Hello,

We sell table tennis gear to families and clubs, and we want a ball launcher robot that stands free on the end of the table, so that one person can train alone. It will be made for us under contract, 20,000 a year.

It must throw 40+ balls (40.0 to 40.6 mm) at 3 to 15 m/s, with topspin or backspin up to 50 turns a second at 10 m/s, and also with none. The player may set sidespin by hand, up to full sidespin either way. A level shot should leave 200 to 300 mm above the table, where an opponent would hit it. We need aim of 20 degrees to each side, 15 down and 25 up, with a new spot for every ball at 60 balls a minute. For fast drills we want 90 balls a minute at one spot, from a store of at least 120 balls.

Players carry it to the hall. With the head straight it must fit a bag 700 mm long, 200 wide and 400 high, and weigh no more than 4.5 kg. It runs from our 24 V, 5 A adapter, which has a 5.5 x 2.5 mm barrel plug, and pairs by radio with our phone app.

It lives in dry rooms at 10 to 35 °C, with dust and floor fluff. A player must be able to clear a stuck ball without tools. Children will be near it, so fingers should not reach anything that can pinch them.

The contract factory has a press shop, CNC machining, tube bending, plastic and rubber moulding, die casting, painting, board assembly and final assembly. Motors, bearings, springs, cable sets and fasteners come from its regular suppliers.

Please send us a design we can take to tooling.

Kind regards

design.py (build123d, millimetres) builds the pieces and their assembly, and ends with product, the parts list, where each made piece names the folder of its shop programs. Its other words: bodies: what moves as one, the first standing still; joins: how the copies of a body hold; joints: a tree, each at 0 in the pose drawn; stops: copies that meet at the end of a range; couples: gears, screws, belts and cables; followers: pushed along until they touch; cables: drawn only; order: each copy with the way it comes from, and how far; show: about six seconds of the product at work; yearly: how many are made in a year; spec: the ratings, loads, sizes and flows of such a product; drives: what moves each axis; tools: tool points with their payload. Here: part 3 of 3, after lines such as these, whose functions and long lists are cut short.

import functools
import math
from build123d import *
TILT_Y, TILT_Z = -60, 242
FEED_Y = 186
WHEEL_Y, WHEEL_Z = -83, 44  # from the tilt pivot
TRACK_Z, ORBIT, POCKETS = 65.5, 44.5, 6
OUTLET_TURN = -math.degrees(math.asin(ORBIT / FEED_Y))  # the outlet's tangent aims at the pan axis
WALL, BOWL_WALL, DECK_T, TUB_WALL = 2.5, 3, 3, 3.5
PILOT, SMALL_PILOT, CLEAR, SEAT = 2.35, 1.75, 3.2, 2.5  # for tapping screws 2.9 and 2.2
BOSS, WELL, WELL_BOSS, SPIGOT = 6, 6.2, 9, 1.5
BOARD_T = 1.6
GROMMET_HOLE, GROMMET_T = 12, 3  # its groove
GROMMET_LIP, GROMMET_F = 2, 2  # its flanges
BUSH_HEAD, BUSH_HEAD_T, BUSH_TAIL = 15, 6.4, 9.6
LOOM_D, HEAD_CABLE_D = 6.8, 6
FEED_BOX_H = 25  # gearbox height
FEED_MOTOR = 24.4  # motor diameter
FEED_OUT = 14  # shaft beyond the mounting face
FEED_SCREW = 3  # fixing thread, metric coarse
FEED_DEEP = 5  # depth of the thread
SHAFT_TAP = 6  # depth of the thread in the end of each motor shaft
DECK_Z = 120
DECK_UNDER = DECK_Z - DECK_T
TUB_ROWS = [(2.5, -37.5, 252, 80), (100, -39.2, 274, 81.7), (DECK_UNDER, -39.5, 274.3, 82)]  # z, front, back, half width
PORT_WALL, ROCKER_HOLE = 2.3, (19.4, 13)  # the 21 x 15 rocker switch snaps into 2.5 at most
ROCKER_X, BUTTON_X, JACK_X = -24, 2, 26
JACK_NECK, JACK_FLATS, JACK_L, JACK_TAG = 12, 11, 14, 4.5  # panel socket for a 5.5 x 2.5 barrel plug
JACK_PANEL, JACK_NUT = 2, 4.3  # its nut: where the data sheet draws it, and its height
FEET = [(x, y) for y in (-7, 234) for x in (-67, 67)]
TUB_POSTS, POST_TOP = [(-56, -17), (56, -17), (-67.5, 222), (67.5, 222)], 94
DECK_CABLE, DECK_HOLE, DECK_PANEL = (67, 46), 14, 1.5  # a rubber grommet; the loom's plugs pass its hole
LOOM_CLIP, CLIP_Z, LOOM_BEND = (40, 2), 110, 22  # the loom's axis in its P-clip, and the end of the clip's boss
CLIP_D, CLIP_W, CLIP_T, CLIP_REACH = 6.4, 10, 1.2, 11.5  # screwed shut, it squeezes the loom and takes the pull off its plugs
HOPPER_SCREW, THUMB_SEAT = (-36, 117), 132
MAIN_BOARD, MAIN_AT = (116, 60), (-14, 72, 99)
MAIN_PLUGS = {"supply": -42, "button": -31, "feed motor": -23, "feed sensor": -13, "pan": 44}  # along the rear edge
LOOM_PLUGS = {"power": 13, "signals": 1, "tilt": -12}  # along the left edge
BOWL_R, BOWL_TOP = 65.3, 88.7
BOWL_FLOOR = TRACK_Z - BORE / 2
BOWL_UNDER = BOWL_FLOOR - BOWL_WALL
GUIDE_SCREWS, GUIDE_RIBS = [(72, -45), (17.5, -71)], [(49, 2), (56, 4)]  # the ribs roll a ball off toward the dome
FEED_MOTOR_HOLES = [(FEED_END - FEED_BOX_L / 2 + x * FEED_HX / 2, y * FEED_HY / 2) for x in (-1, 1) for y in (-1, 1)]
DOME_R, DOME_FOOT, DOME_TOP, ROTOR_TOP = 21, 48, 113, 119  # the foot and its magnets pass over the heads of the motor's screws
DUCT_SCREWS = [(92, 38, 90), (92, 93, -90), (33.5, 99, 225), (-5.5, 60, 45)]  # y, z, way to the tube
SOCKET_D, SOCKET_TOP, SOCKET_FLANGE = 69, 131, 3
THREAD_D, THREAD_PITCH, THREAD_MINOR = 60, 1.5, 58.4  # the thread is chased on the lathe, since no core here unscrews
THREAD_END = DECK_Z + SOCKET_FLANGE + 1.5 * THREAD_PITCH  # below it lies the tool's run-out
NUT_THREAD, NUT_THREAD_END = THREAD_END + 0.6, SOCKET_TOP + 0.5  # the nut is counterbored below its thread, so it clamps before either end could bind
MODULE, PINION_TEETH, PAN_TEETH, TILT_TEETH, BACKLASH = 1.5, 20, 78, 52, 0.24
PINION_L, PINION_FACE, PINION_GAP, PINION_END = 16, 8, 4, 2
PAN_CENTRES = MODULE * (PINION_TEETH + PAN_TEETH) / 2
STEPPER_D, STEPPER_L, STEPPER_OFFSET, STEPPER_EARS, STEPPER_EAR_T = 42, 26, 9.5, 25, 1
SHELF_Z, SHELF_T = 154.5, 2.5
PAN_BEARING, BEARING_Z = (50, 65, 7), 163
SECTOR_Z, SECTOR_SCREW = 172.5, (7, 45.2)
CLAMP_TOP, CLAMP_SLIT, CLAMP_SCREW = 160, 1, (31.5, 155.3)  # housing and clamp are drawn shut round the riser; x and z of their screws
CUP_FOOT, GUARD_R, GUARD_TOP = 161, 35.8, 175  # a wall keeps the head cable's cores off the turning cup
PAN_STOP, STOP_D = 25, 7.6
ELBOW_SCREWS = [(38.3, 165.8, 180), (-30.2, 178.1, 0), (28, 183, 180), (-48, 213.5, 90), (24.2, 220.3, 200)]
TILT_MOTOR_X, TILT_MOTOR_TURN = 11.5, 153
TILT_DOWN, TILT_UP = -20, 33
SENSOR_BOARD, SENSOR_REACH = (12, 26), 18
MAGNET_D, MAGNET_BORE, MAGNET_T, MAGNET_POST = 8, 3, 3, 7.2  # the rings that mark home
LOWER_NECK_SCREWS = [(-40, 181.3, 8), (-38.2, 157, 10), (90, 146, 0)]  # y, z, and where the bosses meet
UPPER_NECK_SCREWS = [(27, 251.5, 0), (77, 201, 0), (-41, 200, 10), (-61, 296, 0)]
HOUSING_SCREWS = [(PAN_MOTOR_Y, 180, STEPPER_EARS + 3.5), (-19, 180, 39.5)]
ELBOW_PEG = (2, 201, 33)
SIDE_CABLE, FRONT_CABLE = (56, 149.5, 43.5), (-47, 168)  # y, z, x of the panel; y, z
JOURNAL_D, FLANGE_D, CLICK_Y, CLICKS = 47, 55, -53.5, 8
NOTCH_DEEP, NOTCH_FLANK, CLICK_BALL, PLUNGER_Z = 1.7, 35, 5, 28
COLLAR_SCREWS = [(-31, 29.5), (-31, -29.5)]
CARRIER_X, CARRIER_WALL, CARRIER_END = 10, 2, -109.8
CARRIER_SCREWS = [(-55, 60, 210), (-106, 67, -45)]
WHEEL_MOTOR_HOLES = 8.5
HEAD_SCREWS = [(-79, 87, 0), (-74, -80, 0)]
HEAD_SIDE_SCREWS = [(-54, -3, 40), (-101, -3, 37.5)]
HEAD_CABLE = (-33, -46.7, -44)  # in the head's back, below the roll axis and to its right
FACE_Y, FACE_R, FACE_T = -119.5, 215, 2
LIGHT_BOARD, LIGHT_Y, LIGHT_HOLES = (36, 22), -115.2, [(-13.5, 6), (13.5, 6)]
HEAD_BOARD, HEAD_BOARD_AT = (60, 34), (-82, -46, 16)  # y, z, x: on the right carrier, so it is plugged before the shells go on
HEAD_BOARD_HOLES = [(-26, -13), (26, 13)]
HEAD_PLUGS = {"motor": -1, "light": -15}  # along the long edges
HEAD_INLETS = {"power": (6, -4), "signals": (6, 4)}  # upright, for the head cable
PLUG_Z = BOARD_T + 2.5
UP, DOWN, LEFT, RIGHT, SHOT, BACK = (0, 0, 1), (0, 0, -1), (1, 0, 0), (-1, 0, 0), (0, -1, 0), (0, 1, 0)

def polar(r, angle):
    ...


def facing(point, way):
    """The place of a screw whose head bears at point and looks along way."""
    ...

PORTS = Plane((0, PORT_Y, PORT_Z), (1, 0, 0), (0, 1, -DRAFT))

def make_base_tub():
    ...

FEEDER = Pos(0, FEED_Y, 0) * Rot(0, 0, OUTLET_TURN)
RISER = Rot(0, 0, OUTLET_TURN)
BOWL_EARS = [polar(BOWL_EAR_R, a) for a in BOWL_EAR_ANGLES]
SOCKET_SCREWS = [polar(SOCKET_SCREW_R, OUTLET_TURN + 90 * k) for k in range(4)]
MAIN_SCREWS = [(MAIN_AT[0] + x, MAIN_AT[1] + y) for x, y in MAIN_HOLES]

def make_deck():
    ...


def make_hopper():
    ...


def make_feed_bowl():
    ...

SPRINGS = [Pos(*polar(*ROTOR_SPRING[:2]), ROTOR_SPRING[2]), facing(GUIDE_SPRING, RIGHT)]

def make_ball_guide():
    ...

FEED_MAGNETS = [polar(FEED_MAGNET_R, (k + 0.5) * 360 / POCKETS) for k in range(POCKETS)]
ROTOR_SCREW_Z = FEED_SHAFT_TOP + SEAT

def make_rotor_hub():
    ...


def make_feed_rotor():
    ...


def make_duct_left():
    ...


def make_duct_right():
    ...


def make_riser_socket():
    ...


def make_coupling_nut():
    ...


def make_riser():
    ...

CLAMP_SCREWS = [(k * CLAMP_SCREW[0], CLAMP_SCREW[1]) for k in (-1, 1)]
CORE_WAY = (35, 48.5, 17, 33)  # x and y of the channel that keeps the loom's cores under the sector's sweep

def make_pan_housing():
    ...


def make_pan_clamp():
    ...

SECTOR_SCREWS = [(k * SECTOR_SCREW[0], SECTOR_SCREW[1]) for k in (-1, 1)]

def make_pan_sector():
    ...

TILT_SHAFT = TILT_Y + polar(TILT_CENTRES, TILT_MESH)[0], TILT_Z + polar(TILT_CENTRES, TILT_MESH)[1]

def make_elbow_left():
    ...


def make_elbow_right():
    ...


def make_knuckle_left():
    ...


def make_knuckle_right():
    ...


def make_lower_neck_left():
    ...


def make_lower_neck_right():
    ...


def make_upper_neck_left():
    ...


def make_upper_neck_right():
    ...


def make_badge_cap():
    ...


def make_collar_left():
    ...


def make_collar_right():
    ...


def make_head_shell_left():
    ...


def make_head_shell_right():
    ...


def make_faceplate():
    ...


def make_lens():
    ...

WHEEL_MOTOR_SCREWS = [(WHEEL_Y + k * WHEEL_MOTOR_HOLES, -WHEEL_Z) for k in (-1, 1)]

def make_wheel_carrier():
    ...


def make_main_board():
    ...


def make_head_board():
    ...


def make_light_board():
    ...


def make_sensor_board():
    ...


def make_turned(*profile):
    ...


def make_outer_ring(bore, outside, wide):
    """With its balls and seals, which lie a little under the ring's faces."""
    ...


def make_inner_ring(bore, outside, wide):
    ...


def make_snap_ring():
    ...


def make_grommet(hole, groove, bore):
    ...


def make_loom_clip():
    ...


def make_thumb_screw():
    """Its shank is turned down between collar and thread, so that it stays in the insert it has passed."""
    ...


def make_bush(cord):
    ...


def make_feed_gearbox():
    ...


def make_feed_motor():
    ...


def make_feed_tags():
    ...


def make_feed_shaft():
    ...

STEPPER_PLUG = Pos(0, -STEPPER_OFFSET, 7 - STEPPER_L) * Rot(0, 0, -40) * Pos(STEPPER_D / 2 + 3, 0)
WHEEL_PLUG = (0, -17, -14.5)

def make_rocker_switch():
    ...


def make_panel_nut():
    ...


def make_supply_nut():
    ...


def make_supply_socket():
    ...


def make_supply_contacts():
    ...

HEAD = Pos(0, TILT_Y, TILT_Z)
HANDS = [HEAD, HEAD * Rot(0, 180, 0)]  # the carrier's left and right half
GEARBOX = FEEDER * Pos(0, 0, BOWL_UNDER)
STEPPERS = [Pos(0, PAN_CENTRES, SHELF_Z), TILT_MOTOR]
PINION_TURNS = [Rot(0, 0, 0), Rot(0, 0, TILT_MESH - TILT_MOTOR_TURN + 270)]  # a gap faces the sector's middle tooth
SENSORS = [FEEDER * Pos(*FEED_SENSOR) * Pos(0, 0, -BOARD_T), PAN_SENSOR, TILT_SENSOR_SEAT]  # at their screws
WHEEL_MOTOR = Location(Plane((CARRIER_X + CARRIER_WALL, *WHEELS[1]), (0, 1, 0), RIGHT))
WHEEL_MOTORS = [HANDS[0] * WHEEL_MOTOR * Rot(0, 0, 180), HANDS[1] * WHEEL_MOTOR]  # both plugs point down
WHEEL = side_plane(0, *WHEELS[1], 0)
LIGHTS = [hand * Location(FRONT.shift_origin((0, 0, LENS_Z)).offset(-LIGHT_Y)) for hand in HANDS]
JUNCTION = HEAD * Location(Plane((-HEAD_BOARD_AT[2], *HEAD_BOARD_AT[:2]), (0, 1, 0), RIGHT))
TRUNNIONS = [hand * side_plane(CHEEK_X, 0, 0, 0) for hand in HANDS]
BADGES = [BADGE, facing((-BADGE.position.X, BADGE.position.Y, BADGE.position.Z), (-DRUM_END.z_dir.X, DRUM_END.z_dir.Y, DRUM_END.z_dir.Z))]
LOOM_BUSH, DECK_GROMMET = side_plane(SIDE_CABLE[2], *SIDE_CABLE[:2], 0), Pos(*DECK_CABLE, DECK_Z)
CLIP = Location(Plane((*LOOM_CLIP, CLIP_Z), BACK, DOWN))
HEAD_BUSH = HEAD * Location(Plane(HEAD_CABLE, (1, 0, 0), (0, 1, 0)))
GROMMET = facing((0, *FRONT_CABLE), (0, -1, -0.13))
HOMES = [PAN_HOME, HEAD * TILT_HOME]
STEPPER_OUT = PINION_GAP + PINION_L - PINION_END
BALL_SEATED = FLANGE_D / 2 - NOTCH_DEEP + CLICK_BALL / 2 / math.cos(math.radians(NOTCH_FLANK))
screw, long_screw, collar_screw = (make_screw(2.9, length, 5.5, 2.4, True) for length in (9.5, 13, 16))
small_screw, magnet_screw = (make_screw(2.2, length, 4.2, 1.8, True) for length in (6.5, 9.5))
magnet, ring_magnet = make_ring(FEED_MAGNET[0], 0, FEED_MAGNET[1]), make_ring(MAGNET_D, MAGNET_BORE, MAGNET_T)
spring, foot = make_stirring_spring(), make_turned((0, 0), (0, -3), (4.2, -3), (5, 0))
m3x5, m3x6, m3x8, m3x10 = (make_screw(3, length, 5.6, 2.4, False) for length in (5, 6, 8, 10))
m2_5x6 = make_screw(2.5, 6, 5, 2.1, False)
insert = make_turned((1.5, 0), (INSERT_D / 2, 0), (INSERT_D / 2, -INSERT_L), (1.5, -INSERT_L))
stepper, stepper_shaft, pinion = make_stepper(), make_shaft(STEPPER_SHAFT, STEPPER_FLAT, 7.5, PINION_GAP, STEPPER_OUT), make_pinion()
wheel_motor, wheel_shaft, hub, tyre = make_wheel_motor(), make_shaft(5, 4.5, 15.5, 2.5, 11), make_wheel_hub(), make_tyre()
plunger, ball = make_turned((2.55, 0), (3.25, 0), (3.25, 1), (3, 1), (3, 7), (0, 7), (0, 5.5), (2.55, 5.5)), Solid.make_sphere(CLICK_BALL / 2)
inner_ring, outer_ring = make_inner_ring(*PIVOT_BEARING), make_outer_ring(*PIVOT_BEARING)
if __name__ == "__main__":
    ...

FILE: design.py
    carrier, lens, badge, light, sensor = make_wheel_carrier(), make_lens(), make_badge_cap(), make_light_board(), make_sensor_board()
    seat = SEAT + SPIGOT
    assembly = Compound(children=[
        Location() * make_base_tub(),  # Base tub-1
        *[Pos(*at, TUB_ROWS[0][0] + 0.5) * foot for at in FEET],  # Foot
        Location(PORTS) * Pos(ROCKER_X, 0) * make_rocker_switch(),  # Power switch-1
        Location(PORTS) * Pos(BUTTON_X, 0) * make_turned((0, -14), (3.2, -14), (3.2, -8), (4, -8), (4, 0), (5.5, 0), (5.5, 1.5), (3, 1.5), (3, 4), (0, 4)),  # Pairing button-1
        Location(PORTS) * Pos(JACK_X, 0) * make_supply_socket(),  # Supply socket-1
        Location(PORTS) * Pos(JACK_X, 0) * make_supply_contacts(),  # Supply socket contacts-1
        Location(PORTS) * Pos(JACK_X, 0, JACK_PANEL - PORT_WALL) * make_supply_nut(),  # Supply socket nut-1
        Location(PORTS) * Pos(BUTTON_X, 0, -PORT_WALL - 4) * make_panel_nut(),  # Panel nut-1
        Location() * make_deck(),  # Deck-1
        *[facing((*at, POST_TOP - SEAT), DOWN) * long_screw for at in TUB_POSTS],  # Tub screw
        DECK_GROMMET * make_grommet(DECK_HOLE, DECK_PANEL, 10),  # Deck grommet-1
        CLIP * make_loom_clip(),  # Loom clip-1
        CLIP * Pos(CLIP_REACH, 0, 2 * CLIP_T + 0.02) * screw,  # Clip screw-1
        LOOM_BUSH * make_bush(LOOM_D),  # Loom bush-1
        GROMMET * make_grommet(GROMMET_HOLE, GROMMET_T, HEAD_CABLE_D),  # Grommet-1
        HEAD_BUSH * make_bush(HEAD_CABLE_D),  # Head cable bush-1
        Pos(*MAIN_AT) * make_main_board(),  # Main board-1
        *[facing((*at, MAIN_AT[2]), DOWN) * screw for at in MAIN_SCREWS],  # Main board screw
        Location() * make_hopper(),  # Hopper-1
        *[place * insert for place in (Pos(*HOPPER_SCREW, DECK_Z), *(facing((*at, DECK_Z), DOWN) for at in SOCKET_SCREWS), Pos(*HOPPER_SCREW, THUMB_SEAT))],  # Insert
        Pos(*HOPPER_SCREW, THUMB_SEAT) * make_thumb_screw(),  # Hopper screw-1
        FEEDER * make_feed_bowl(),  # Feed bowl-1
        *[FEEDER * facing((*at, BOWL_TOP - SEAT), DOWN) * screw for at in BOWL_EARS],  # Bowl screw
        FEEDER * make_ball_guide(),  # Ball guide-1
        *[FEEDER * Pos(*at, BOWL_TOP + WALL) * screw for at in GUIDE_SCREWS],  # Guide screw
        GEARBOX * make_feed_gearbox(),  # Feed gearbox-1
        GEARBOX * make_feed_motor(),  # Feed motor-1
        GEARBOX * make_feed_tags(),  # Feed motor tags-1
        GEARBOX * make_feed_shaft(),  # Feed motor shaft-1
        *[FEEDER * Pos(*at, BOWL_FLOOR) * m3x6 for at in FEED_MOTOR_HOLES],  # Feed motor screw
        FEEDER * make_rotor_hub(),  # Rotor hub-1
        FEEDER * make_feed_rotor(),  # Feed rotor-1
        FEEDER * Pos(0, 0, ROTOR_SCREW_Z) * m3x8,  # Rotor screw-1
        *[FEEDER * Pos(*at, DOME_FOOT) * magnet for at in FEED_MAGNETS],  # Magnet
        *[FEEDER * place * spring for place in SPRINGS],  # Stirring spring
        *[place * Pos(0, -SENSOR_REACH / 2) * sensor for place in SENSORS],  # Sensor board
        *[place * small_screw for place in (SENSORS[0] * Rot(180, 0, 0), *(sensor_place * Pos(0, 0, BOARD_T) for sensor_place in SENSORS[1:]))],  # Sensor screw
        RISER * make_duct_left(),  # Duct left-1
        RISER * make_duct_right(),  # Duct right-1
        *[RISER * facing((seat, y, z), LEFT) * screw for y, z, _ in DUCT_SCREWS],  # Duct screw
        Location() * make_riser_socket(),  # Riser socket-1
        *[facing((*at, DECK_UNDER), DOWN) * m3x8 for at in SOCKET_SCREWS[1::2]],  # Socket screw
        *[facing((*at, DECK_UNDER - 2.95), DOWN) * m3x10 for at in SOCKET_SCREWS[::2]],  # Fork screw
        Location() * make_coupling_nut(),  # Coupling nut-1
        Location() * make_riser(),  # Riser-1
        Location() * make_pan_housing(),  # Pan housing-1
        Location() * make_pan_clamp(),  # Pan clamp-1
        *[facing((x, -CLAMP_SLIT / 2 - 3.5, z), SHOT) * long_screw for x, z in CLAMP_SCREWS],  # Clamp screw
        Pos(0, 0, BEARING_Z) * make_inner_ring(*PAN_BEARING),  # Pan bearing inner ring-1
        Pos(0, 0, BEARING_Z) * make_outer_ring(*PAN_BEARING),  # Pan bearing outer ring-1
        Pos(0, 0, BEARING_Z + PAN_BEARING[2]) * make_snap_ring(),  # Snap ring-1
        *[place * stepper for place in STEPPERS],  # Stepper
        *[place * turn * stepper_shaft for place, turn in zip(STEPPERS, PINION_TURNS)],  # Stepper shaft
        *[place * turn * Pos(0, 0, PINION_GAP) * pinion for place, turn in zip(STEPPERS, PINION_TURNS)],  # Pinion
        *[place * Pos(0, 0, PINION_GAP + PINION_L) * m2_5x6 for place in STEPPERS],  # Pinion screw
        *[place * facing((k * STEPPER_EARS, -STEPPER_OFFSET, -STEPPER_EAR_T), DOWN) * screw for place in STEPPERS for k in (-1, 1)],  # Stepper screw
        Location() * make_lower_neck_left(),  # Lower neck left-1
        Location() * make_lower_neck_right(),  # Lower neck right-1
        *[facing((x - seat, y, z), RIGHT) * screw for y, z, x in LOWER_NECK_SCREWS],  # Lower neck screw
        *[facing((-x - SEAT, y, z), RIGHT) * screw for y, z, x in HOUSING_SCREWS],  # Lower neck screw
        Location() * make_elbow_left(),  # Elbow left-1
        Location() * make_elbow_right(),  # Elbow right-1
        *[facing((-seat, y, z), RIGHT) * screw for y, z, _ in ELBOW_SCREWS],  # Elbow screw
        Location() * make_pan_sector(),  # Pan sector-1
        *[Pos(*at, SECTOR_Z + SEAT) * screw for at in SECTOR_SCREWS],  # Sector screw
        *[place * Pos(0, 0, -MAGNET_T) * ring_magnet for place in HOMES],  # Home magnet
        *[place * magnet_screw for place in HOMES],  # Magnet screw
        Location() * make_upper_neck_left(),  # Upper neck left-1
        Location() * make_upper_neck_right(),  # Upper neck right-1
        *[facing((x - seat, y, z), RIGHT) * screw for y, z, x in UPPER_NECK_SCREWS],  # Upper neck screw
        facing((-ELBOW_PEG[2] - SEAT, *ELBOW_PEG[:2]), RIGHT) * screw,  # Upper neck screw-5
        *[place * badge for place in BADGES],  # Badge cap
        *[place * inner_ring for place in TRUNNIONS],  # Tilt bearing inner ring
        *[place * outer_ring for place in TRUNNIONS],  # Tilt bearing outer ring
        HEAD * make_knuckle_left(),  # Knuckle left-1
        HEAD * make_knuckle_right(),  # Knuckle right-1
        HEAD * make_collar_left(),  # Collar left-1
        HEAD * make_collar_right(),  # Collar right-1
        *[HEAD * facing((2.5 + SEAT, *at), LEFT) * collar_screw for at in COLLAR_SCREWS],  # Collar screw
        *[hand * carrier for hand in HANDS],  # Wheel carrier
        *[hand * facing((seat, y, z), LEFT) * screw for hand in HANDS for y, z, _ in CARRIER_SCREWS],  # Carrier screw
        *[hand * Pos(0, CLICK_Y, PLUNGER_Z) * plunger for hand in HANDS],  # Plunger
        *[hand * Pos(0, CLICK_Y, BALL_SEATED) * ball for hand in HANDS],  # Plunger ball
        *[place * wheel_motor for place in WHEEL_MOTORS],  # Wheel motor
        *[hand * WHEEL_MOTOR * wheel_shaft for hand in HANDS],  # Wheel motor shaft
        *[hand * facing((CARRIER_X, *at), RIGHT) * m3x5 for hand in HANDS for at in WHEEL_MOTOR_SCREWS],  # Wheel motor screw
        *[hand * WHEEL * hub for hand in HANDS],  # Wheel hub
        *[hand * WHEEL * tyre for hand in HANDS],  # Tyre
        *[hand * WHEEL * facing((0, 0, -1), DOWN) * m2_5x6 for hand in HANDS],  # Hub screw
        JUNCTION * make_head_board(),  # Head board-1
        *[JUNCTION * Pos(y, -z, BOARD_T) * small_screw for y, z in HEAD_BOARD_HOLES],  # Head board screw
        HEAD * make_faceplate(),  # Faceplate-1
        *[hand * lens for hand in HANDS],  # Lens
        *[place * light for place in LIGHTS],  # Light board
        *[place * facing((*at, 0), DOWN) * small_screw for place in LIGHTS for at in LIGHT_HOLES],  # Light screw
        HEAD * make_head_shell_left(),  # Head shell left-1
        HEAD * make_head_shell_right(),  # Head shell right-1
        *[HEAD * facing((x - seat, y, z), RIGHT) * screw for y, z, x in HEAD_SCREWS],  # Head screw
        *[HEAD * facing((-x - SEAT, y, z), RIGHT) * screw for y, z, x in HEAD_SIDE_SCREWS],  # Head screw
    ])


def copies(name, last, first=1):
    return [f"{name}-{k}" for k in range(first, last + 1)]


def made(material, finish, *names, **words):
    return {name: {"folder": name.lower().replace(" ", "_"), "material": material, "finish": finish, **words} for name in names}


def bought(what, *names, **words):
    return {name: {"bought": what, **words} for name in names}


def thread(male, d, pitch, at, z0, z1):
    return {"male": male, "d": d, "pitch": pitch, "from": [*at, z0], "to": [*at, z1]}


def put(names, way=None, travel=40, **words):
    return {"put": [names] if isinstance(names, str) else names, **({"from": list(way), "travel": travel} if way else {}), **words}


def group(name, way, travel, *steps, **words):
    return [{"group": name, "steps": list(steps)}, put("@" + name, way, travel, **words)]


def hinge(name, on, moves, at, axis, **words):
    return {"name": name, "type": "hinge", "on": on, "moves": moves, "at": list(at), "axis": list(axis), **words}


def wheel_side(k, way):
    """A motor and its wheel, fitted to the closed carrier; way is the motor's side."""
    back = [-v for v in way]
    return [put([f"Wheel motor-{k}", f"Wheel motor shaft-{k}"], way), put(copies("Wheel motor screw", 2 * k, 2 * k - 1), back),
            *group(f"wheel {k}", back, 30, put(f"Wheel hub-{k}"), put(f"Tyre-{k}", in_place="poured")), put(f"Hub screw-{k}", back)]


BLACK, WHITE, GREY, ORANGE = "#1d1d1f plastic", "#efefec plastic", "#b9b9b4 plastic", "#f2621f plastic"
FEED_DRIVE = "worm gear motor 24 V 30 rpm, 0.5 N m, 46 x 32, shaft 6 mm, end tapped M3"
STEPPER_DRIVE = "geared stepper motor 42 mm, bipolar, 24 V 0.4 A, 1:25, 0.6 N m at 48 rpm, 0.8 N m holding, D shaft 6 mm, end tapped M2.5"
WHEEL_DRIVE = "brushless motor 28 x 20 mm, 24 V 1.1 A, 8000 rpm, 0.025 N m, limited to 1.3 A and 0.03 N m, with built-in driver, brake input and tacho"
JACK = "DC barrel socket, panel 5.5 x 2.5, M12, 24 V 5 A"
LOCKED = " with locking patch"
PLUNGER = "ball plunger 6 x 7, smooth body with collar, 6 to 12 N"
DUCT_LEFT = [*polar(1, OUTLET_TURN), 0]
PORT_OUT, PORT_IN = list(PORTS.z_dir), list(-PORTS.z_dir)


def on(body, *points):
    return [(body, Vector(point), None) for point in points]


def port(body, place, point, way):
    """A point of a part that a cable passes, and the way that it runs there."""
    at = (place * Pos(point)).position
    return [(body, at, (place * Pos(Vector(point) + way)).position - at)]


def through_bush(body, place, inward):
    """Both ends of a bush, for a cable that runs in or out."""
    ends = [port(body, place, (0, 0, z), DOWN if inward else UP) for z in (-BUSH_TAIL, BUSH_HEAD_T)]
    return sum(ends[::-1] if inward else ends, [])


def cable(d, finish, *stretches):
    points, through = sum(stretches, []), []
    for k, (body, at, way) in enumerate(points):
        way = way or sum(((b[1] - a[1]).normalized() / (b[1] - a[1]).length for a, b in zip(points[max(k - 1, 0):k + 1], points[max(k, 1):k + 2])), Vector())
        through.append([body, [round(v, 2) for v in at], [round(v, 3) for v in way.normalized()]])
    return {"d": d, "finish": finish, "through": through}


def ribbon(d, colours, across, *stretches):
    """Cores that run side by side."""
    shift = lambda k: Vector(across).normalized() * d * (k - (len(colours) - 1) / 2)
    return [cable(d, f"{colour} plastic", [(body, at + shift(k), way) for body, at, way in sum(stretches, [])]) for k, colour in enumerate(colours)]


def from_main(plug, x=0, deep=4):
    """Out of a socket on the main board's rear edge, and down in front of the bowl."""
    x, y = MAIN_PLUGS[plug] + x, MAIN_BOARD[1] / 2
    return port("base", Pos(MAIN_AT), (x, y - deep, PLUG_Z), BACK) + port("base", Pos(MAIN_AT), (x, y + 8, PLUG_Z - 8), DOWN) + port("base", Pos(MAIN_AT), (x, y + 8, -50), DOWN)


def on_head_board(plug, edge, way):
    return port("head", JUNCTION, (HEAD_PLUGS[plug], edge * HEAD_BOARD[1] / 2, PLUG_Z), (0, way * edge, 0))


def at_sensor(body, k):
    return port(body, SENSORS[k], (SENSOR_BOARD[0] / 2, -SENSOR_REACH / 2, PLUG_Z), RIGHT)


def into_loom(plug, y=0):
    """Out of a socket on the main board's left edge, and forward to the sleeve."""
    return port("base", Pos(MAIN_AT), (MAIN_BOARD[0] / 2, LOOM_PLUGS[plug] + y, PLUG_Z), LEFT) + port("base", Pos(MAIN_AT), (MAIN_BOARD[0] / 2 + 8, LOOM_PLUGS[plug] + y - 8, PLUG_Z - 1), SHOT) + LOOM


def to_head(plug, z, y=0):
    """Four cores of the head cable: they lie flat on the guard wall at height z, and turn one by one into the grommet, where the jacket begins."""
    band = [port("base", Rot(0, 0, angle), (GUARD_R + 2.6, 0, height), SHOT) for angle, height in ((-25, z), (-52, z), (-76, (z + 2 * FRONT_CABLE[1] + 1) / 3))]
    band.append(port("base", Pos(0, *FRONT_CABLE), (1.2, 5, 0.6), (-0.55, -0.85, -0.1)))
    inlet = port("head", HEAD, (HEAD_CABLE[0] - 1, HEAD_BOARD_AT[0] + HEAD_INLETS[plug][0] + y + 7, HEAD_BOARD_AT[1] - 0.8 * HEAD_INLETS[plug][1]), (0, -1, -0.06 * HEAD_INLETS[plug][1]))
    return into_loom(plug, y) + CHANNEL + on("base", (40.5, 2, (z + 158) / 2)) + sum(band, []) + HEAD_LOOP[1:] + inlet + port("head", JUNCTION, (HEAD_INLETS[plug][0] + y, HEAD_INLETS[plug][1], BOARD_T + 6), DOWN)


SLEEVE, RED_WIRE, BLACK_WIRE = "black rubber", "red plastic", "black plastic"
THREE_CORES, COILS = ("red", "white", "black"), ("orange", "yellow", "blue", "green")
LIGHT_CORES, MOTOR_CORES = ("red", "white", "green", "black"), ("red", "black", "green", "blue", "yellow")
AT_PORTS, AT_DECK = Location(PORTS), Pos(*DECK_CABLE, 0)
CLIP_AXIS = CLIP_Z - CLIP_T - CLIP_D / 2
# The loom slides in its grommet. The loop below gives 90 mm, enough to lift the neck off its socket and tip it aside.
SLACK = ([spot for k in (-1, 1) for spot in port("base", Pos(*LOOM_CLIP, 0), (k * CLIP_W / 2, 0, CLIP_AXIS), LEFT)] + port("base", AT_DECK, (0, -2 * LOOM_BEND, CLIP_AXIS - LOOM_BEND), DOWN)
         + port("base", AT_DECK, (0, -2 * LOOM_BEND, 35 + LOOM_BEND), DOWN) + port("base", AT_DECK, (0, -LOOM_BEND, 35), BACK) + port("base", AT_DECK, (0, 0, 35 + LOOM_BEND), UP))
SHEATH = SLACK + port("base", AT_DECK, (0, 0, DECK_Z - 1), (0.2, 0.15, 1)) + port("base", Location(), (64.2, 53, 143.1), (-0.6, 0.3, 0.7)) + through_bush("base", LOOM_BUSH, True)
LOOM = on("base", (49, 38, 100), (33, 19, 100), (28.5, 9, 103)) + SHEATH
FROM_PAN_PLUG = port("base", Pos(MAIN_AT), (MAIN_PLUGS["pan"], MAIN_BOARD[1] / 2, PLUG_Z), BACK) + on("base", (38, 109, 103), (52, 104, 103), (55, 75, 101)) + LOOM
CHANNEL = on("base", (27.5, 50.3, 149.5), (32, 44, 152), (40, 39.5, 156)) + [spot for y in CORE_WAY[:1:-1] for spot in port("base", Location(), (42, y, 157), SHOT)]
HEAD_LOOP = (port("base", GROMMET, (0, 0, -GROMMET_T - GROMMET_F), UP) + port("base", GROMMET, (0, 0, GROMMET_F), UP) + port("base", Location(), (-1, -69, 141), (-0.1, -0.25, -1)) + port("neck", Location(), (-20, -88, 110), (-0.85, -0.5, 0))
             + port("neck", Location(), (-43, -94, 138), (-0.1, 0.25, 1)) + port("knuckle", Location(), (-40, -77.5, 174), (0.15, 0.1, 1)) + through_bush("head", HEAD_BUSH, True))
TO_NECK = into_loom("tilt") + CHANNEL + on("base", (44, 8, 165), (40, 10, 180), (21, 23, 184)) + port("neck", Location(), (6.5, 28.5, 191), UP)

# The adapter's 24 V 5 A pass the socket, the rocker switch (10 A), 18 AWG wires, a 10 A plug, and the main board's 4 A slow fuse and polarity FET. The switch cuts all drives.
# 24 V, 3.3 A rated and 3.7 A at most: feed motor (bridge, limited to 0.22 A so that a jam harms neither gears nor balls, two wires), pan and tilt steppers (a chopper each, 0.4 A at most, four cores each in the loom),
#       both wheel motors (their own drivers, 1.1 A each and 1.3 A at most, over two pairs through loom, head cable and head board; each has its own speed, brake and tacho line), and 0.1 A for the next two rails.
# 5 V 1 A, step-down converter: both face lights, in a chain, through the head cable and head board.
# 3.3 V 0.2 A, regulator: controller, radio, the pairing button's input, and the Hall switches of feed, pan and tilt (three cores each).
# The steppers run on 0.24 A, which keeps them cool in their covers. The controller raises each to 0.4 A for full torque: to lift or hold the head, or against a drag.
# If the feed's Hall switch comes half a pocket late, the bridge runs the rotor back by 25 degrees and tries again.
# The harness is one bought set. It ends in four different plugs at the main board and two at the head board, none over 10 x 5 mm, which pass the 12 x 10.8 holes one by one before the bushes are snapped in.
CABLES = [
    cable(2, RED_WIRE, port("base", AT_PORTS, (JACK_X, 0, -JACK_L - JACK_TAG), DOWN), on("base", (15, 220, 19), (-10, 221, 19)), port("base", AT_PORTS, (ROCKER_X + 3.5, 0, -17), UP)),
    cable(2, RED_WIRE, from_main("supply", 2, 9), on("base", (-44, 124, 32), (10, 152, 29), (28, 185, 24), (15, 213, 27), (-17, 219, 26)), port("base", AT_PORTS, (ROCKER_X - 3.5, 0, -17), UP)),
    cable(2, BLACK_WIRE, from_main("supply", -2, 9), on("base", (-47, 126, 32), (8, 154, 29), (25, 185, 27)), port("base", AT_PORTS, (JACK_X, -4, -JACK_L - JACK_TAG), UP)),
    *(cable(1.2, BLACK_WIRE, from_main("button", k), on("base", (-36 + k, 124, 34), (10, 149 + k, 31), (23, 180, 22 + k), (12, 212, 22 + k)), port("base", AT_PORTS, (BUTTON_X - k, 0, -14), UP)) for k in (-1, 1)),
    *(cable(1.3, wire, from_main("feed motor", k), on("base", (-40 + k, 124, 35), (-58, 150, 35 + k), (-72, 180, 35 + k)), port("base", GEARBOX, (-68, k * FEED_MOTOR * 0.33, -FEED_BOX_H / 2 + 1.4), (0, 0.8, -0.6)))
      for k, wire in ((-1, BLACK_WIRE), (1, RED_WIRE))),
    *ribbon(0.9, THREE_CORES, (1, -0.6, 0), from_main("feed sensor"), on("base", (-16, 120, 34), (24, 140, 33), (46, 166, 35), (45, 181, 38)), at_sensor("base", 0)),
    cable(LOOM_D, SLEEVE, SHEATH),
    cable(HEAD_CABLE_D, SLEEVE, HEAD_LOOP),
    *ribbon(1.3, ("red", "red", "black", "black"), UP, to_head("power", 168.5)),
    *ribbon(0.9, ("orange", "green", "blue", "yellow"), UP, to_head("signals", 164.1, -2)),
    *ribbon(0.9, ("white", "green", "blue", "yellow"), UP, to_head("signals", 172.9, 2)),
    *ribbon(0.9, COILS, (0.4, 0.4, 1), FROM_PAN_PLUG, on("base", (28, 54, 146), (28.5, 46, 137)), port("base", STEPPERS[0] * STEPPER_PLUG, (0, 0, 0), RIGHT)),
    *ribbon(0.9, THREE_CORES, (0.4, 1, 0), FROM_PAN_PLUG, on("base", (30, 54.5, 153), (33, 57, 162), (38, 56, 174), (37, 51, 181)), at_sensor("base", 1)),
    *ribbon(0.9, COILS, (1, 0.3, 0), TO_NECK, on("neck", (-7, 29.5, 208), (-12, 18, 245), (-10, 13, 280), (-8, 3, 305), (-7.5, -13, 315.5), (-7.5, -23, 313)), port("neck", STEPPERS[1] * STEPPER_PLUG, (0, 0, 0), RIGHT)),
    *ribbon(0.9, THREE_CORES, (1, 0, 0.5), TO_NECK, on("neck", (11, 27, 212), (18, 16, 238), (18, 2, 266), (18, -11, 284), (19, -24, 284)), at_sensor("neck", 2)),
    *ribbon(1.3, MOTOR_CORES, BACK, on_head_board("motor", 1, 1), on("head", *((HEAD * Pos(x, WHEEL_Y, z)).position for x, z in ((-14, -75), (2, -75.5), (20, -73)))), port("head", WHEEL_MOTORS[0], WHEEL_PLUG, BACK)),
    *ribbon(1.3, MOTOR_CORES, BACK, on_head_board("motor", -1, 1), port("head", HEAD, (-33, WHEEL_Y, -3), UP), port("head", WHEEL_MOTORS[1], WHEEL_PLUG, BACK)),
    *ribbon(0.9, LIGHT_CORES, (1, 1, 0), on_head_board("light", 1, 1), on("head", (HEAD * Pos(-16, -101, -73)).position, (HEAD * Pos(-5, -115, -73)).position), port("head", LIGHTS[1], (0, LIGHT_BOARD[1] / 2, PLUG_Z), SHOT)),
    *ribbon(0.9, LIGHT_CORES, (1, 1, 0), on_head_board("light", -1, 1), on("head", *((HEAD * Pos(at)).position for at in ((-28, -94, -12), (-28, -94, 8), (-24, -101, 30), (-19, -107, 62), (-7, -115, 75)))), port("head", LIGHTS[0], (0, LIGHT_BOARD[1] / 2, PLUG_Z), SHOT)),
]

product = {
    "name": "Table tennis robot",
    "yearly": 20000,
    "pieces": {
        **made("PC-ABS", BLACK, "Base tub", "Deck", "Feed rotor", "Lower neck left", "Lower neck right", "Upper neck left", "Upper neck right", "Collar left", "Collar right", "Head shell left", "Head shell right"),
        **made("PA6-GF30", BLACK, "Riser", "Pan housing", "Pan clamp", "Elbow left", "Elbow right", "Wheel carrier"),
        **made("acetal (POM)", WHITE, "Feed bowl", "Pan sector", "Knuckle left", "Knuckle right"),
        **made("ABS", WHITE, "Ball guide"),
        **made("acetal (POM)", GREY, "Duct left", "Duct right"),
        **made("PA6", WHITE, "Pinion"),
        **made("PA6-GF30", WHITE, "Wheel hub"),
        **made("ABS", WHITE, "Riser socket", threads=[thread(True, THREAD_D, THREAD_PITCH, (0, 0), THREAD_END, SOCKET_TOP)]),
        **made("ABS", ORANGE, "Coupling nut", threads=[thread(False, THREAD_D, THREAD_PITCH, (0, 0), NUT_THREAD, NUT_THREAD_END)]),
        **made("ABS", ORANGE, "Badge cap"),
        **made("ABS", "#8d929c plastic", "Faceplate"),
        **made("PC", "#4f5cff plastic", "Lens"),
        **made("PC", "#3c3a40 clear", "Hopper"),
        **made("rubber NR", "black rubber", "Tyre"),  # 40 Shore A
        **made("stainless steel 304", "stainless steel", "Stirring spring"),
        **made("zinc", "zinc alloy", "Rotor hub"),
        **made("FR4", "blue paint", "Main board"),
        **made("FR4", "green paint", "Head board", "Light board", "Sensor board"),
        **bought("TAPPING 2.9x9.5", "Main board screw", "Bowl screw", "Guide screw", "Duct screw", "Stepper screw", "Elbow screw", "Sector screw", "Carrier screw", "Clip screw"),
        **bought("TAPPING 2.9x9.5", "Lower neck screw", "Upper neck screw", "Head screw", finish="blackened steel"),
        **bought("TAPPING 2.9x13", "Tub screw", "Clamp screw"),
        **bought("TAPPING 2.9x16", "Collar screw", finish="blackened steel"),
        **bought("TAPPING 2.2x9.5", "Magnet screw"),
        **bought("TAPPING 2.2x6.5", "Sensor screw", "Head board screw", "Light screw"),
        **bought("ISO7045 M3x10", "Fork screw"),
        **bought("ISO7045 M3x8", "Socket screw"),
        **bought("ISO7045 M3x6" + LOCKED, "Feed motor screw"),
        **bought("ISO7045 M3x8" + LOCKED, "Rotor screw"),
        **bought("ISO7045 M3x5" + LOCKED, "Wheel motor screw"),
        **bought("ISO7045 M2.5x6" + LOCKED, "Hub screw", "Pinion screw"),
        **bought("ISO4035 M8x1", "Panel nut"),
        **bought("INSERT M3x4", "Insert"),
        **bought("FOOT 10x3", "Foot"),
        **bought("MAGNET 6x10", "Magnet"),
        **bought("ring magnet 8 x 3 x 3, magnetised along, neodymium", "Home magnet", material="neodymium magnet", finish="nickel", grams=0.97),
        **bought("SWITCH rocker", "Power switch"),  # 10 A
        **bought(JACK, "Supply socket", material="PA6-GF30", finish="black plastic", grams=2.01, threads=[thread(True, JACK_NECK, 1, (0, 0), 0, -JACK_L)]),
        **bought(JACK, "Supply socket contacts", material="brass", finish="nickel", grams=0.55),
        **bought(JACK, "Supply socket nut", material="brass", finish="nickel", grams=2.07, threads=[thread(False, JACK_NECK, 1, (0, 0), -JACK_PANEL, -JACK_PANEL - JACK_NUT)]),
        **bought("BEARING 688", "Tilt bearing inner ring", "Tilt bearing outer ring"),
        **bought("thin section bearing 50 x 65 x 7, radial, 6.1 kN", "Pan bearing inner ring", material="bearing steel", finish="ground steel", grams=20),
        **bought("thin section bearing 50 x 65 x 7, radial, 6.1 kN", "Pan bearing outer ring", material="bearing steel", finish="ground steel", grams=32),
        **bought("flat snap ring for a 50 mm shaft, 2.3 x 1.5", "Snap ring", material="spring steel", finish="blackened steel", grams=4.2, flexible=True),
        **bought("panel push button M8 x 1, momentary, 30 V 0.5 A", "Pairing button", material="PA6", finish="black plastic", grams=3, threads=[thread(True, 8, 1, (0, 0), 0, -8)]),
        **bought("captive knurled thumb screw M3 x 16, DIN 464 head 12 x 7.5", "Hopper screw", material="steel", finish="blackened steel", grams=3.8, threads=[thread(True, 3, 0.5, (0, 0), -11, -16)]),
        **bought("strain relief grommet, moulded onto a 6 mm cable, groove 12 x 3", "Grommet", material="rubber", finish="black rubber", grams=1.2),
        **bought("rubber grommet, hole 14, bore 10, panel 1.5", "Deck grommet", material="rubber", finish="black rubber", grams=1.06),
        **bought("nylon P-clip for a 6.4 mm cable, hole 3.2", "Loom clip", material="PA6", finish="black plastic", grams=0.7, flexible=True),
        **bought("strain relief bushing, hole 12 x 10.8, round cord 6.8", "Loom bush", material="PA6", finish="black plastic", grams=1.39),
        **bought("strain relief bushing, hole 12 x 10.8, round cord 6", "Head cable bush", material="PA6", finish="black plastic", grams=1.56),
        **bought(FEED_DRIVE, "Feed gearbox", material="zinc alloy", finish="zinc alloy", grams=95, threads=[thread(False, FEED_SCREW, 0.5, at, 0, -FEED_DEEP) for at in FEED_MOTOR_HOLES]),
        **bought(FEED_DRIVE, "Feed motor", material="nickel steel", finish="nickel", grams=52),
        **bought(FEED_DRIVE, "Feed motor tags", material="brass", finish="brass", grams=0.22),

        **bought(FEED_DRIVE, "Feed motor shaft", material="steel", finish="steel", grams=8.3, threads=[thread(False, 3, 0.5, (0, 0), FEED_OUT, FEED_OUT - SHAFT_TAP)]),
        **bought(STEPPER_DRIVE, "Stepper", material="steel", finish="zinc steel", grams=185),
        **bought(STEPPER_DRIVE, "Stepper shaft", material="steel", finish="steel", grams=5, threads=[thread(False, 2.5, 0.45, (0, 0), STEPPER_OUT, STEPPER_OUT - SHAFT_TAP)]),
        **bought(WHEEL_DRIVE, "Wheel motor", material="steel", finish="nickel", grams=58, threads=[thread(False, 3, 0.5, (k * WHEEL_MOTOR_HOLES, 0), 0, -4) for k in (-1, 1)]),
        **bought(WHEEL_DRIVE, "Wheel motor shaft", material="steel", finish="steel", grams=4, threads=[thread(False, 2.5, 0.45, (0, 0), 11, 11 - SHAFT_TAP)]),
        **bought(PLUNGER, "Plunger", material="stainless steel", finish="stainless steel", grams=0.7),
        **bought(PLUNGER, "Plunger ball", material="hardened steel", finish="hardened steel", grams=0.5),
    },
    "bodies": {
        "base": ["Base tub-1"],
        "rotor": ["Feed rotor-1", "Feed motor shaft-1", "Rotor hub-1", "Rotor screw-1", "Stirring spring-1", *copies("Magnet", POCKETS)],
        "pan pinion": ["Pinion-1", "Stepper shaft-1", "Pinion screw-1"],
        "neck": ["Elbow left-1", "Elbow right-1", "Pan bearing outer ring-1", "Pan sector-1", "Home magnet-1", "Magnet screw-1", "Stepper-2", "Sensor board-3", "Sensor screw-3", "Upper neck left-1", "Upper neck right-1",
                 *copies("Elbow screw", 5), *copies("Sector screw", 2), *copies("Stepper screw", 4, 3), *copies("Upper neck screw", 5), *copies("Badge cap", 2), *copies("Tilt bearing inner ring", 2)],
        "tilt pinion": ["Pinion-2", "Stepper shaft-2", "Pinion screw-2"],
        "knuckle": ["Knuckle left-1", "Knuckle right-1", "Collar left-1", "Collar right-1", "Home magnet-2", "Magnet screw-2", *copies("Collar screw", 2), *copies("Tilt bearing outer ring", 2)],
        "head": ["Head shell left-1", "Head shell right-1", "Faceplate-1", "Head board-1", "Head cable bush-1", *(c for name in ("Wheel carrier", "Plunger", "Wheel motor", "Head board screw", "Lens", "Light board") for c in copies(name, 2)),
                 *(c for name in ("Carrier screw", "Wheel motor screw", "Light screw", "Head screw") for c in copies(name, 4))],
        "lower wheel": ["Wheel hub-1", "Tyre-1", "Wheel motor shaft-1", "Hub screw-1"],
        "upper wheel": ["Wheel hub-2", "Tyre-2", "Wheel motor shaft-2", "Hub screw-2"],
        "upper click": ["Plunger ball-1"],
        "lower click": ["Plunger ball-2"],
    },
    "joins": [
        *[[foot, "Base tub-1", "glue"] for foot in copies("Foot", 4)],
        ["Power switch-1", "Base tub-1", "snap"], ["Snap ring-1", "Riser-1", "snap"],
        ["Insert-1", "Deck-1", "press"], ["Insert-6", "Hopper-1", "press"], *[[insert, "Riser socket-1", "press"] for insert in copies("Insert", 5, 2)],
        ["Deck grommet-1", "Deck-1", "snap"], ["Loom bush-1", "Lower neck left-1", "snap"], ["Head cable bush-1", "Head shell right-1", "snap"],
        ["Stirring spring-1", "Feed rotor-1", "glue"], ["Stirring spring-2", "Ball guide-1", "glue"],
        *[[half, "Riser-1", "clamp"] for half in ("Pan housing-1", "Pan clamp-1")],
        *[[magnet, "Feed rotor-1", "glue"] for magnet in copies("Magnet", POCKETS)],
        *[[f"Pinion-{k}", f"Stepper shaft-{k}", "press"] for k in (1, 2)],
        *[[f"Tyre-{k}", f"Wheel hub-{k}", "overmould"] for k in (1, 2)],
        *[[f"Lens-{k}", "Faceplate-1", "glue"] for k in (1, 2)],
        ["Badge cap-1", "Upper neck left-1", "glue"], ["Badge cap-2", "Upper neck right-1", "glue"],
        ["Tilt bearing inner ring-1", "Elbow left-1", "press"], ["Tilt bearing inner ring-2", "Elbow right-1", "press"],
        ["Tilt bearing outer ring-1", "Knuckle left-1", "press"], ["Tilt bearing outer ring-2", "Knuckle right-1", "press"], ["Pan bearing inner ring-1", "Riser-1", "press"],
    ],
    "joints": [
        hinge("feed", "base", "rotor", (0, FEED_Y, BOWL_UNDER), DOWN),
        hinge("pan", "base", "neck", (0, 0, BEARING_Z), UP, range=[-PAN_STOP, PAN_STOP]),
        hinge("pan motor", "base", "pan pinion", (0, PAN_CENTRES, SHELF_Z), UP),
        hinge("tilt", "neck", "knuckle", (0, TILT_Y, TILT_Z), RIGHT, range=[TILT_DOWN, TILT_UP]),  # it works up to 30
        hinge("tilt motor", "neck", "tilt pinion", (TILT_MOTOR_X, *TILT_SHAFT), RIGHT),
        hinge("roll", "knuckle", "head", (0, TILT_Y + CLICK_Y, TILT_Z), SHOT, range=[-90, 90], holds_by=["Plunger ball-1", "Knuckle left-1"]),
        hinge("upper wheel", "head", "upper wheel", (0, TILT_Y + WHEEL_Y, TILT_Z + WHEEL_Z), RIGHT),
        hinge("lower wheel", "head", "lower wheel", (0, TILT_Y + WHEEL_Y, TILT_Z - WHEEL_Z), LEFT),
        *[{"name": name, "type": "slide", "on": "head", "moves": name, "at": [0, TILT_Y + CLICK_Y, TILT_Z + k * BALL_SEATED], "axis": [0, 0, k], "range": [-0.25, 1.35]} for name, k in (("upper click", 1), ("lower click", -1))],
    ],
    "stops": [{"joint": "roll", "at": end, "between": ["Head shell right-1", "Collar left-1"]} for end in (-90, 90)]
             + [{"joint": "pan", "at": end, "between": [half, "Pan housing-1"]} for end, half in ((-PAN_STOP, "Elbow left-1"), (PAN_STOP, "Elbow right-1"))],
    "couples": [
        {"follows": "pan motor", "drive": "pan", "ratio": -PAN_TEETH / PINION_TEETH, "between": ["Pinion-1", "Pan sector-1"]},
        {"follows": "tilt motor", "drive": "tilt", "ratio": -TILT_TEETH / PINION_TEETH, "between": ["Pinion-2", "Knuckle left-1"]},
    ],
    "followers": [{"joint": name, "between": [ball, "Knuckle left-1", "Knuckle right-1"], "toward": -1} for name, ball in (("upper click", "Plunger ball-1"), ("lower click", "Plunger ball-2"))],
    "drives": [
        {"joint": "feed", "by": ["Feed gearbox-1", "Feed motor shaft-1"], "rated": 0.5, "peak": 0.8, "speed": 144},
        {"joint": "pan", "by": ["Stepper-1", "Stepper shaft-1"], "rated": 2.1, "peak": 2.8, "speed": 73},
        {"joint": "tilt", "by": ["Stepper-2", "Stepper shaft-2"], "rated": 1.4, "peak": 1.8, "speed": 60},
        {"joint": "lower wheel", "by": ["Wheel motor-1", "Wheel motor shaft-1"], "rated": 0.025, "peak": 0.03, "speed": 48000},
        {"joint": "upper wheel", "by": ["Wheel motor-2", "Wheel motor shaft-2"], "rated": 0.025, "peak": 0.03, "speed": 48000},
    ],
    "tools": [{"on": "Faceplate-1", "at": [0, TILT_Y + FACE_Y, TILT_Z], "payload_kg": 0.0027}],  # one ball
    "cables": CABLES,
    "order": [
        put("Deck-1"), put("Insert-1", UP), *group("socket", UP, 40, put("Riser socket-1"), put(copies("Insert", 5, 2), DOWN)),
        put(copies("Socket screw", 2), DOWN), put("Main board-1", DOWN), put(copies("Main board screw", 4), DOWN),
        *group("feeder", DOWN, 130,
               put("Feed bowl-1"), put(["Feed gearbox-1", "Feed motor-1", "Feed motor tags-1", "Feed motor shaft-1"], DOWN), put(copies("Feed motor screw", 4), UP, 60), put("Sensor board-1", DOWN), put("Sensor screw-1", DOWN),
               put("Rotor hub-1", UP, 50), *group("rotor", UP, 60, put("Feed rotor-1"), put(copies("Magnet", POCKETS), DOWN), put("Stirring spring-1", UP)), put("Rotor screw-1", UP, 80),
               *group("duct", UP, 70, put("Duct right-1"), put("Duct left-1", DUCT_LEFT), put(copies("Duct screw", 4), DUCT_LEFT)),
               *group("guide", UP, 90, put("Ball guide-1"), put("Stirring spring-2", [-v for v in DUCT_LEFT])), put(copies("Guide screw", 2), UP)),
        put(copies("Bowl screw", 3), DOWN, 80), put(copies("Fork screw", 2), DOWN, 100),
        *group("neck", UP, 40,
               put("Riser-1"), put("Coupling nut-1", UP, 60), put(["Pan bearing inner ring-1", "Pan bearing outer ring-1"], UP), put("Snap ring-1", UP),
               *group("left elbow", LEFT, 70, put("Elbow left-1"), put(["Stepper-2", "Stepper shaft-2"], RIGHT), put(copies("Stepper screw", 4, 3), RIGHT), put("Sensor board-3", LEFT), put("Sensor screw-3", LEFT)),
               put("Elbow right-1", RIGHT, 70), put(copies("Elbow screw", 5), RIGHT, 60),
               *group("pan sector", UP, 30, put("Pan sector-1"), put("Home magnet-1", UP), put("Magnet screw-1", UP)), put(copies("Sector screw", 2), UP),
               *group("pan drive", BACK, 70, put("Pan housing-1"), put(["Stepper-1", "Stepper shaft-1"], DOWN), put(copies("Stepper screw", 2), DOWN), put("Pinion-1", UP), put("Pinion screw-1", UP)),
               put("Pan clamp-1", SHOT), put(copies("Clamp screw", 2), SHOT), put("Sensor board-2", UP), put("Sensor screw-2", UP),
               put(["Tilt bearing inner ring-1", "Tilt bearing outer ring-1"], LEFT), put(["Tilt bearing inner ring-2", "Tilt bearing outer ring-2"], RIGHT),
               *group("left carrier", LEFT, 60, put("Wheel carrier-1"), put(["Plunger-1", "Plunger ball-1"], RIGHT), put(["Plunger-2", "Plunger ball-2"], RIGHT),
                      *group("tilt sector", RIGHT, 60, put("Knuckle left-1"), put("Home magnet-2", RIGHT), put("Magnet screw-2", RIGHT), aside={"Plunger ball-1": [0, 0, 1.3], "Plunger ball-2": [0, 0, -1.3]})),
               put("Knuckle right-1", RIGHT, 50), put("Pinion-2", LEFT), put("Pinion screw-2", LEFT),
               put("Wheel carrier-2", RIGHT, 60), put(copies("Carrier screw", 2), LEFT), put(copies("Carrier screw", 4, 3), RIGHT), *wheel_side(1, LEFT), *wheel_side(2, RIGHT),
               put("Collar right-1", RIGHT, 50), put("Collar left-1", LEFT, 50), put(copies("Collar screw", 2), LEFT, 50),
               *group("face", SHOT, 40, put("Faceplate-1"), put(copies("Lens", 2), BACK), put(copies("Light board", 2), BACK), put(copies("Light screw", 4), BACK)),
               put("Head board-1", RIGHT), put(copies("Head board screw", 2), RIGHT),  # motors, lights and the head cable are plugged here, in the open
               put("Head shell left-1", LEFT, 70), put("Head shell right-1", RIGHT, 70), put(copies("Head screw", 4), RIGHT, 60), put("Head cable bush-1", BACK, 20),
               put("Upper neck left-1", LEFT, 70), put("Upper neck right-1", RIGHT, 70), put(copies("Upper neck screw", 5), RIGHT, 70), put("Badge cap-1", BADGES[0].z_axis.direction), put("Badge cap-2", BADGES[1].z_axis.direction),
               put("Lower neck left-1", LEFT, 70), put("Loom bush-1", LEFT), put("Grommet-1", RIGHT), put("Lower neck right-1", RIGHT, 70), put(copies("Lower neck screw", 5), RIGHT, 70)),
        put("Deck grommet-1", UP), put("Loom clip-1", DOWN), put("Clip screw-1", DOWN),  # the loom is threaded down and plugged while the deck's underside is open
        *group("tub", DOWN, 130, put("Base tub-1"), put(copies("Foot", 4), DOWN), put(["Power switch-1", "Pairing button-1", "Supply socket-1", "Supply socket contacts-1"], PORT_OUT),
               put(["Panel nut-1", "Supply socket nut-1"], PORT_IN, 22)),
        put(copies("Tub screw", 4), DOWN, 115),
        *group("hopper", None, 0, put("Hopper-1"), put("Insert-6", UP), path=[[0, 5.5, 0], [0, 0, 60]]), put("Hopper screw-1", UP, 210),
    ],
    "show": [
        {"move": {"upper wheel": 1080, "lower wheel": 720, "tilt": 15}, "seconds": 1},
        {"light": True, "seconds": 0.2},
        {"move": {"upper wheel": 2160, "lower wheel": 1440, "feed": 60, "pan": 22}, "seconds": 1},
        {"move": {"upper wheel": 3240, "lower wheel": 2160, "feed": 120, "pan": -22, "tilt": 30}, "seconds": 1.2},
        {"move": {"upper wheel": 3960, "lower wheel": 3240, "feed": 180, "pan": 0, "tilt": -20}, "seconds": 1.2},
        {"move": {"tilt": 10, "roll": 45}, "seconds": 0.8},
        {"move": {"upper wheel": 5040, "lower wheel": 3960, "feed": 240, "pan": 15}, "seconds": 1},
    ],
    "spec": {"size": [176, 614, 340], "grams": 4000, "volts": 24, "watts": 120},
}
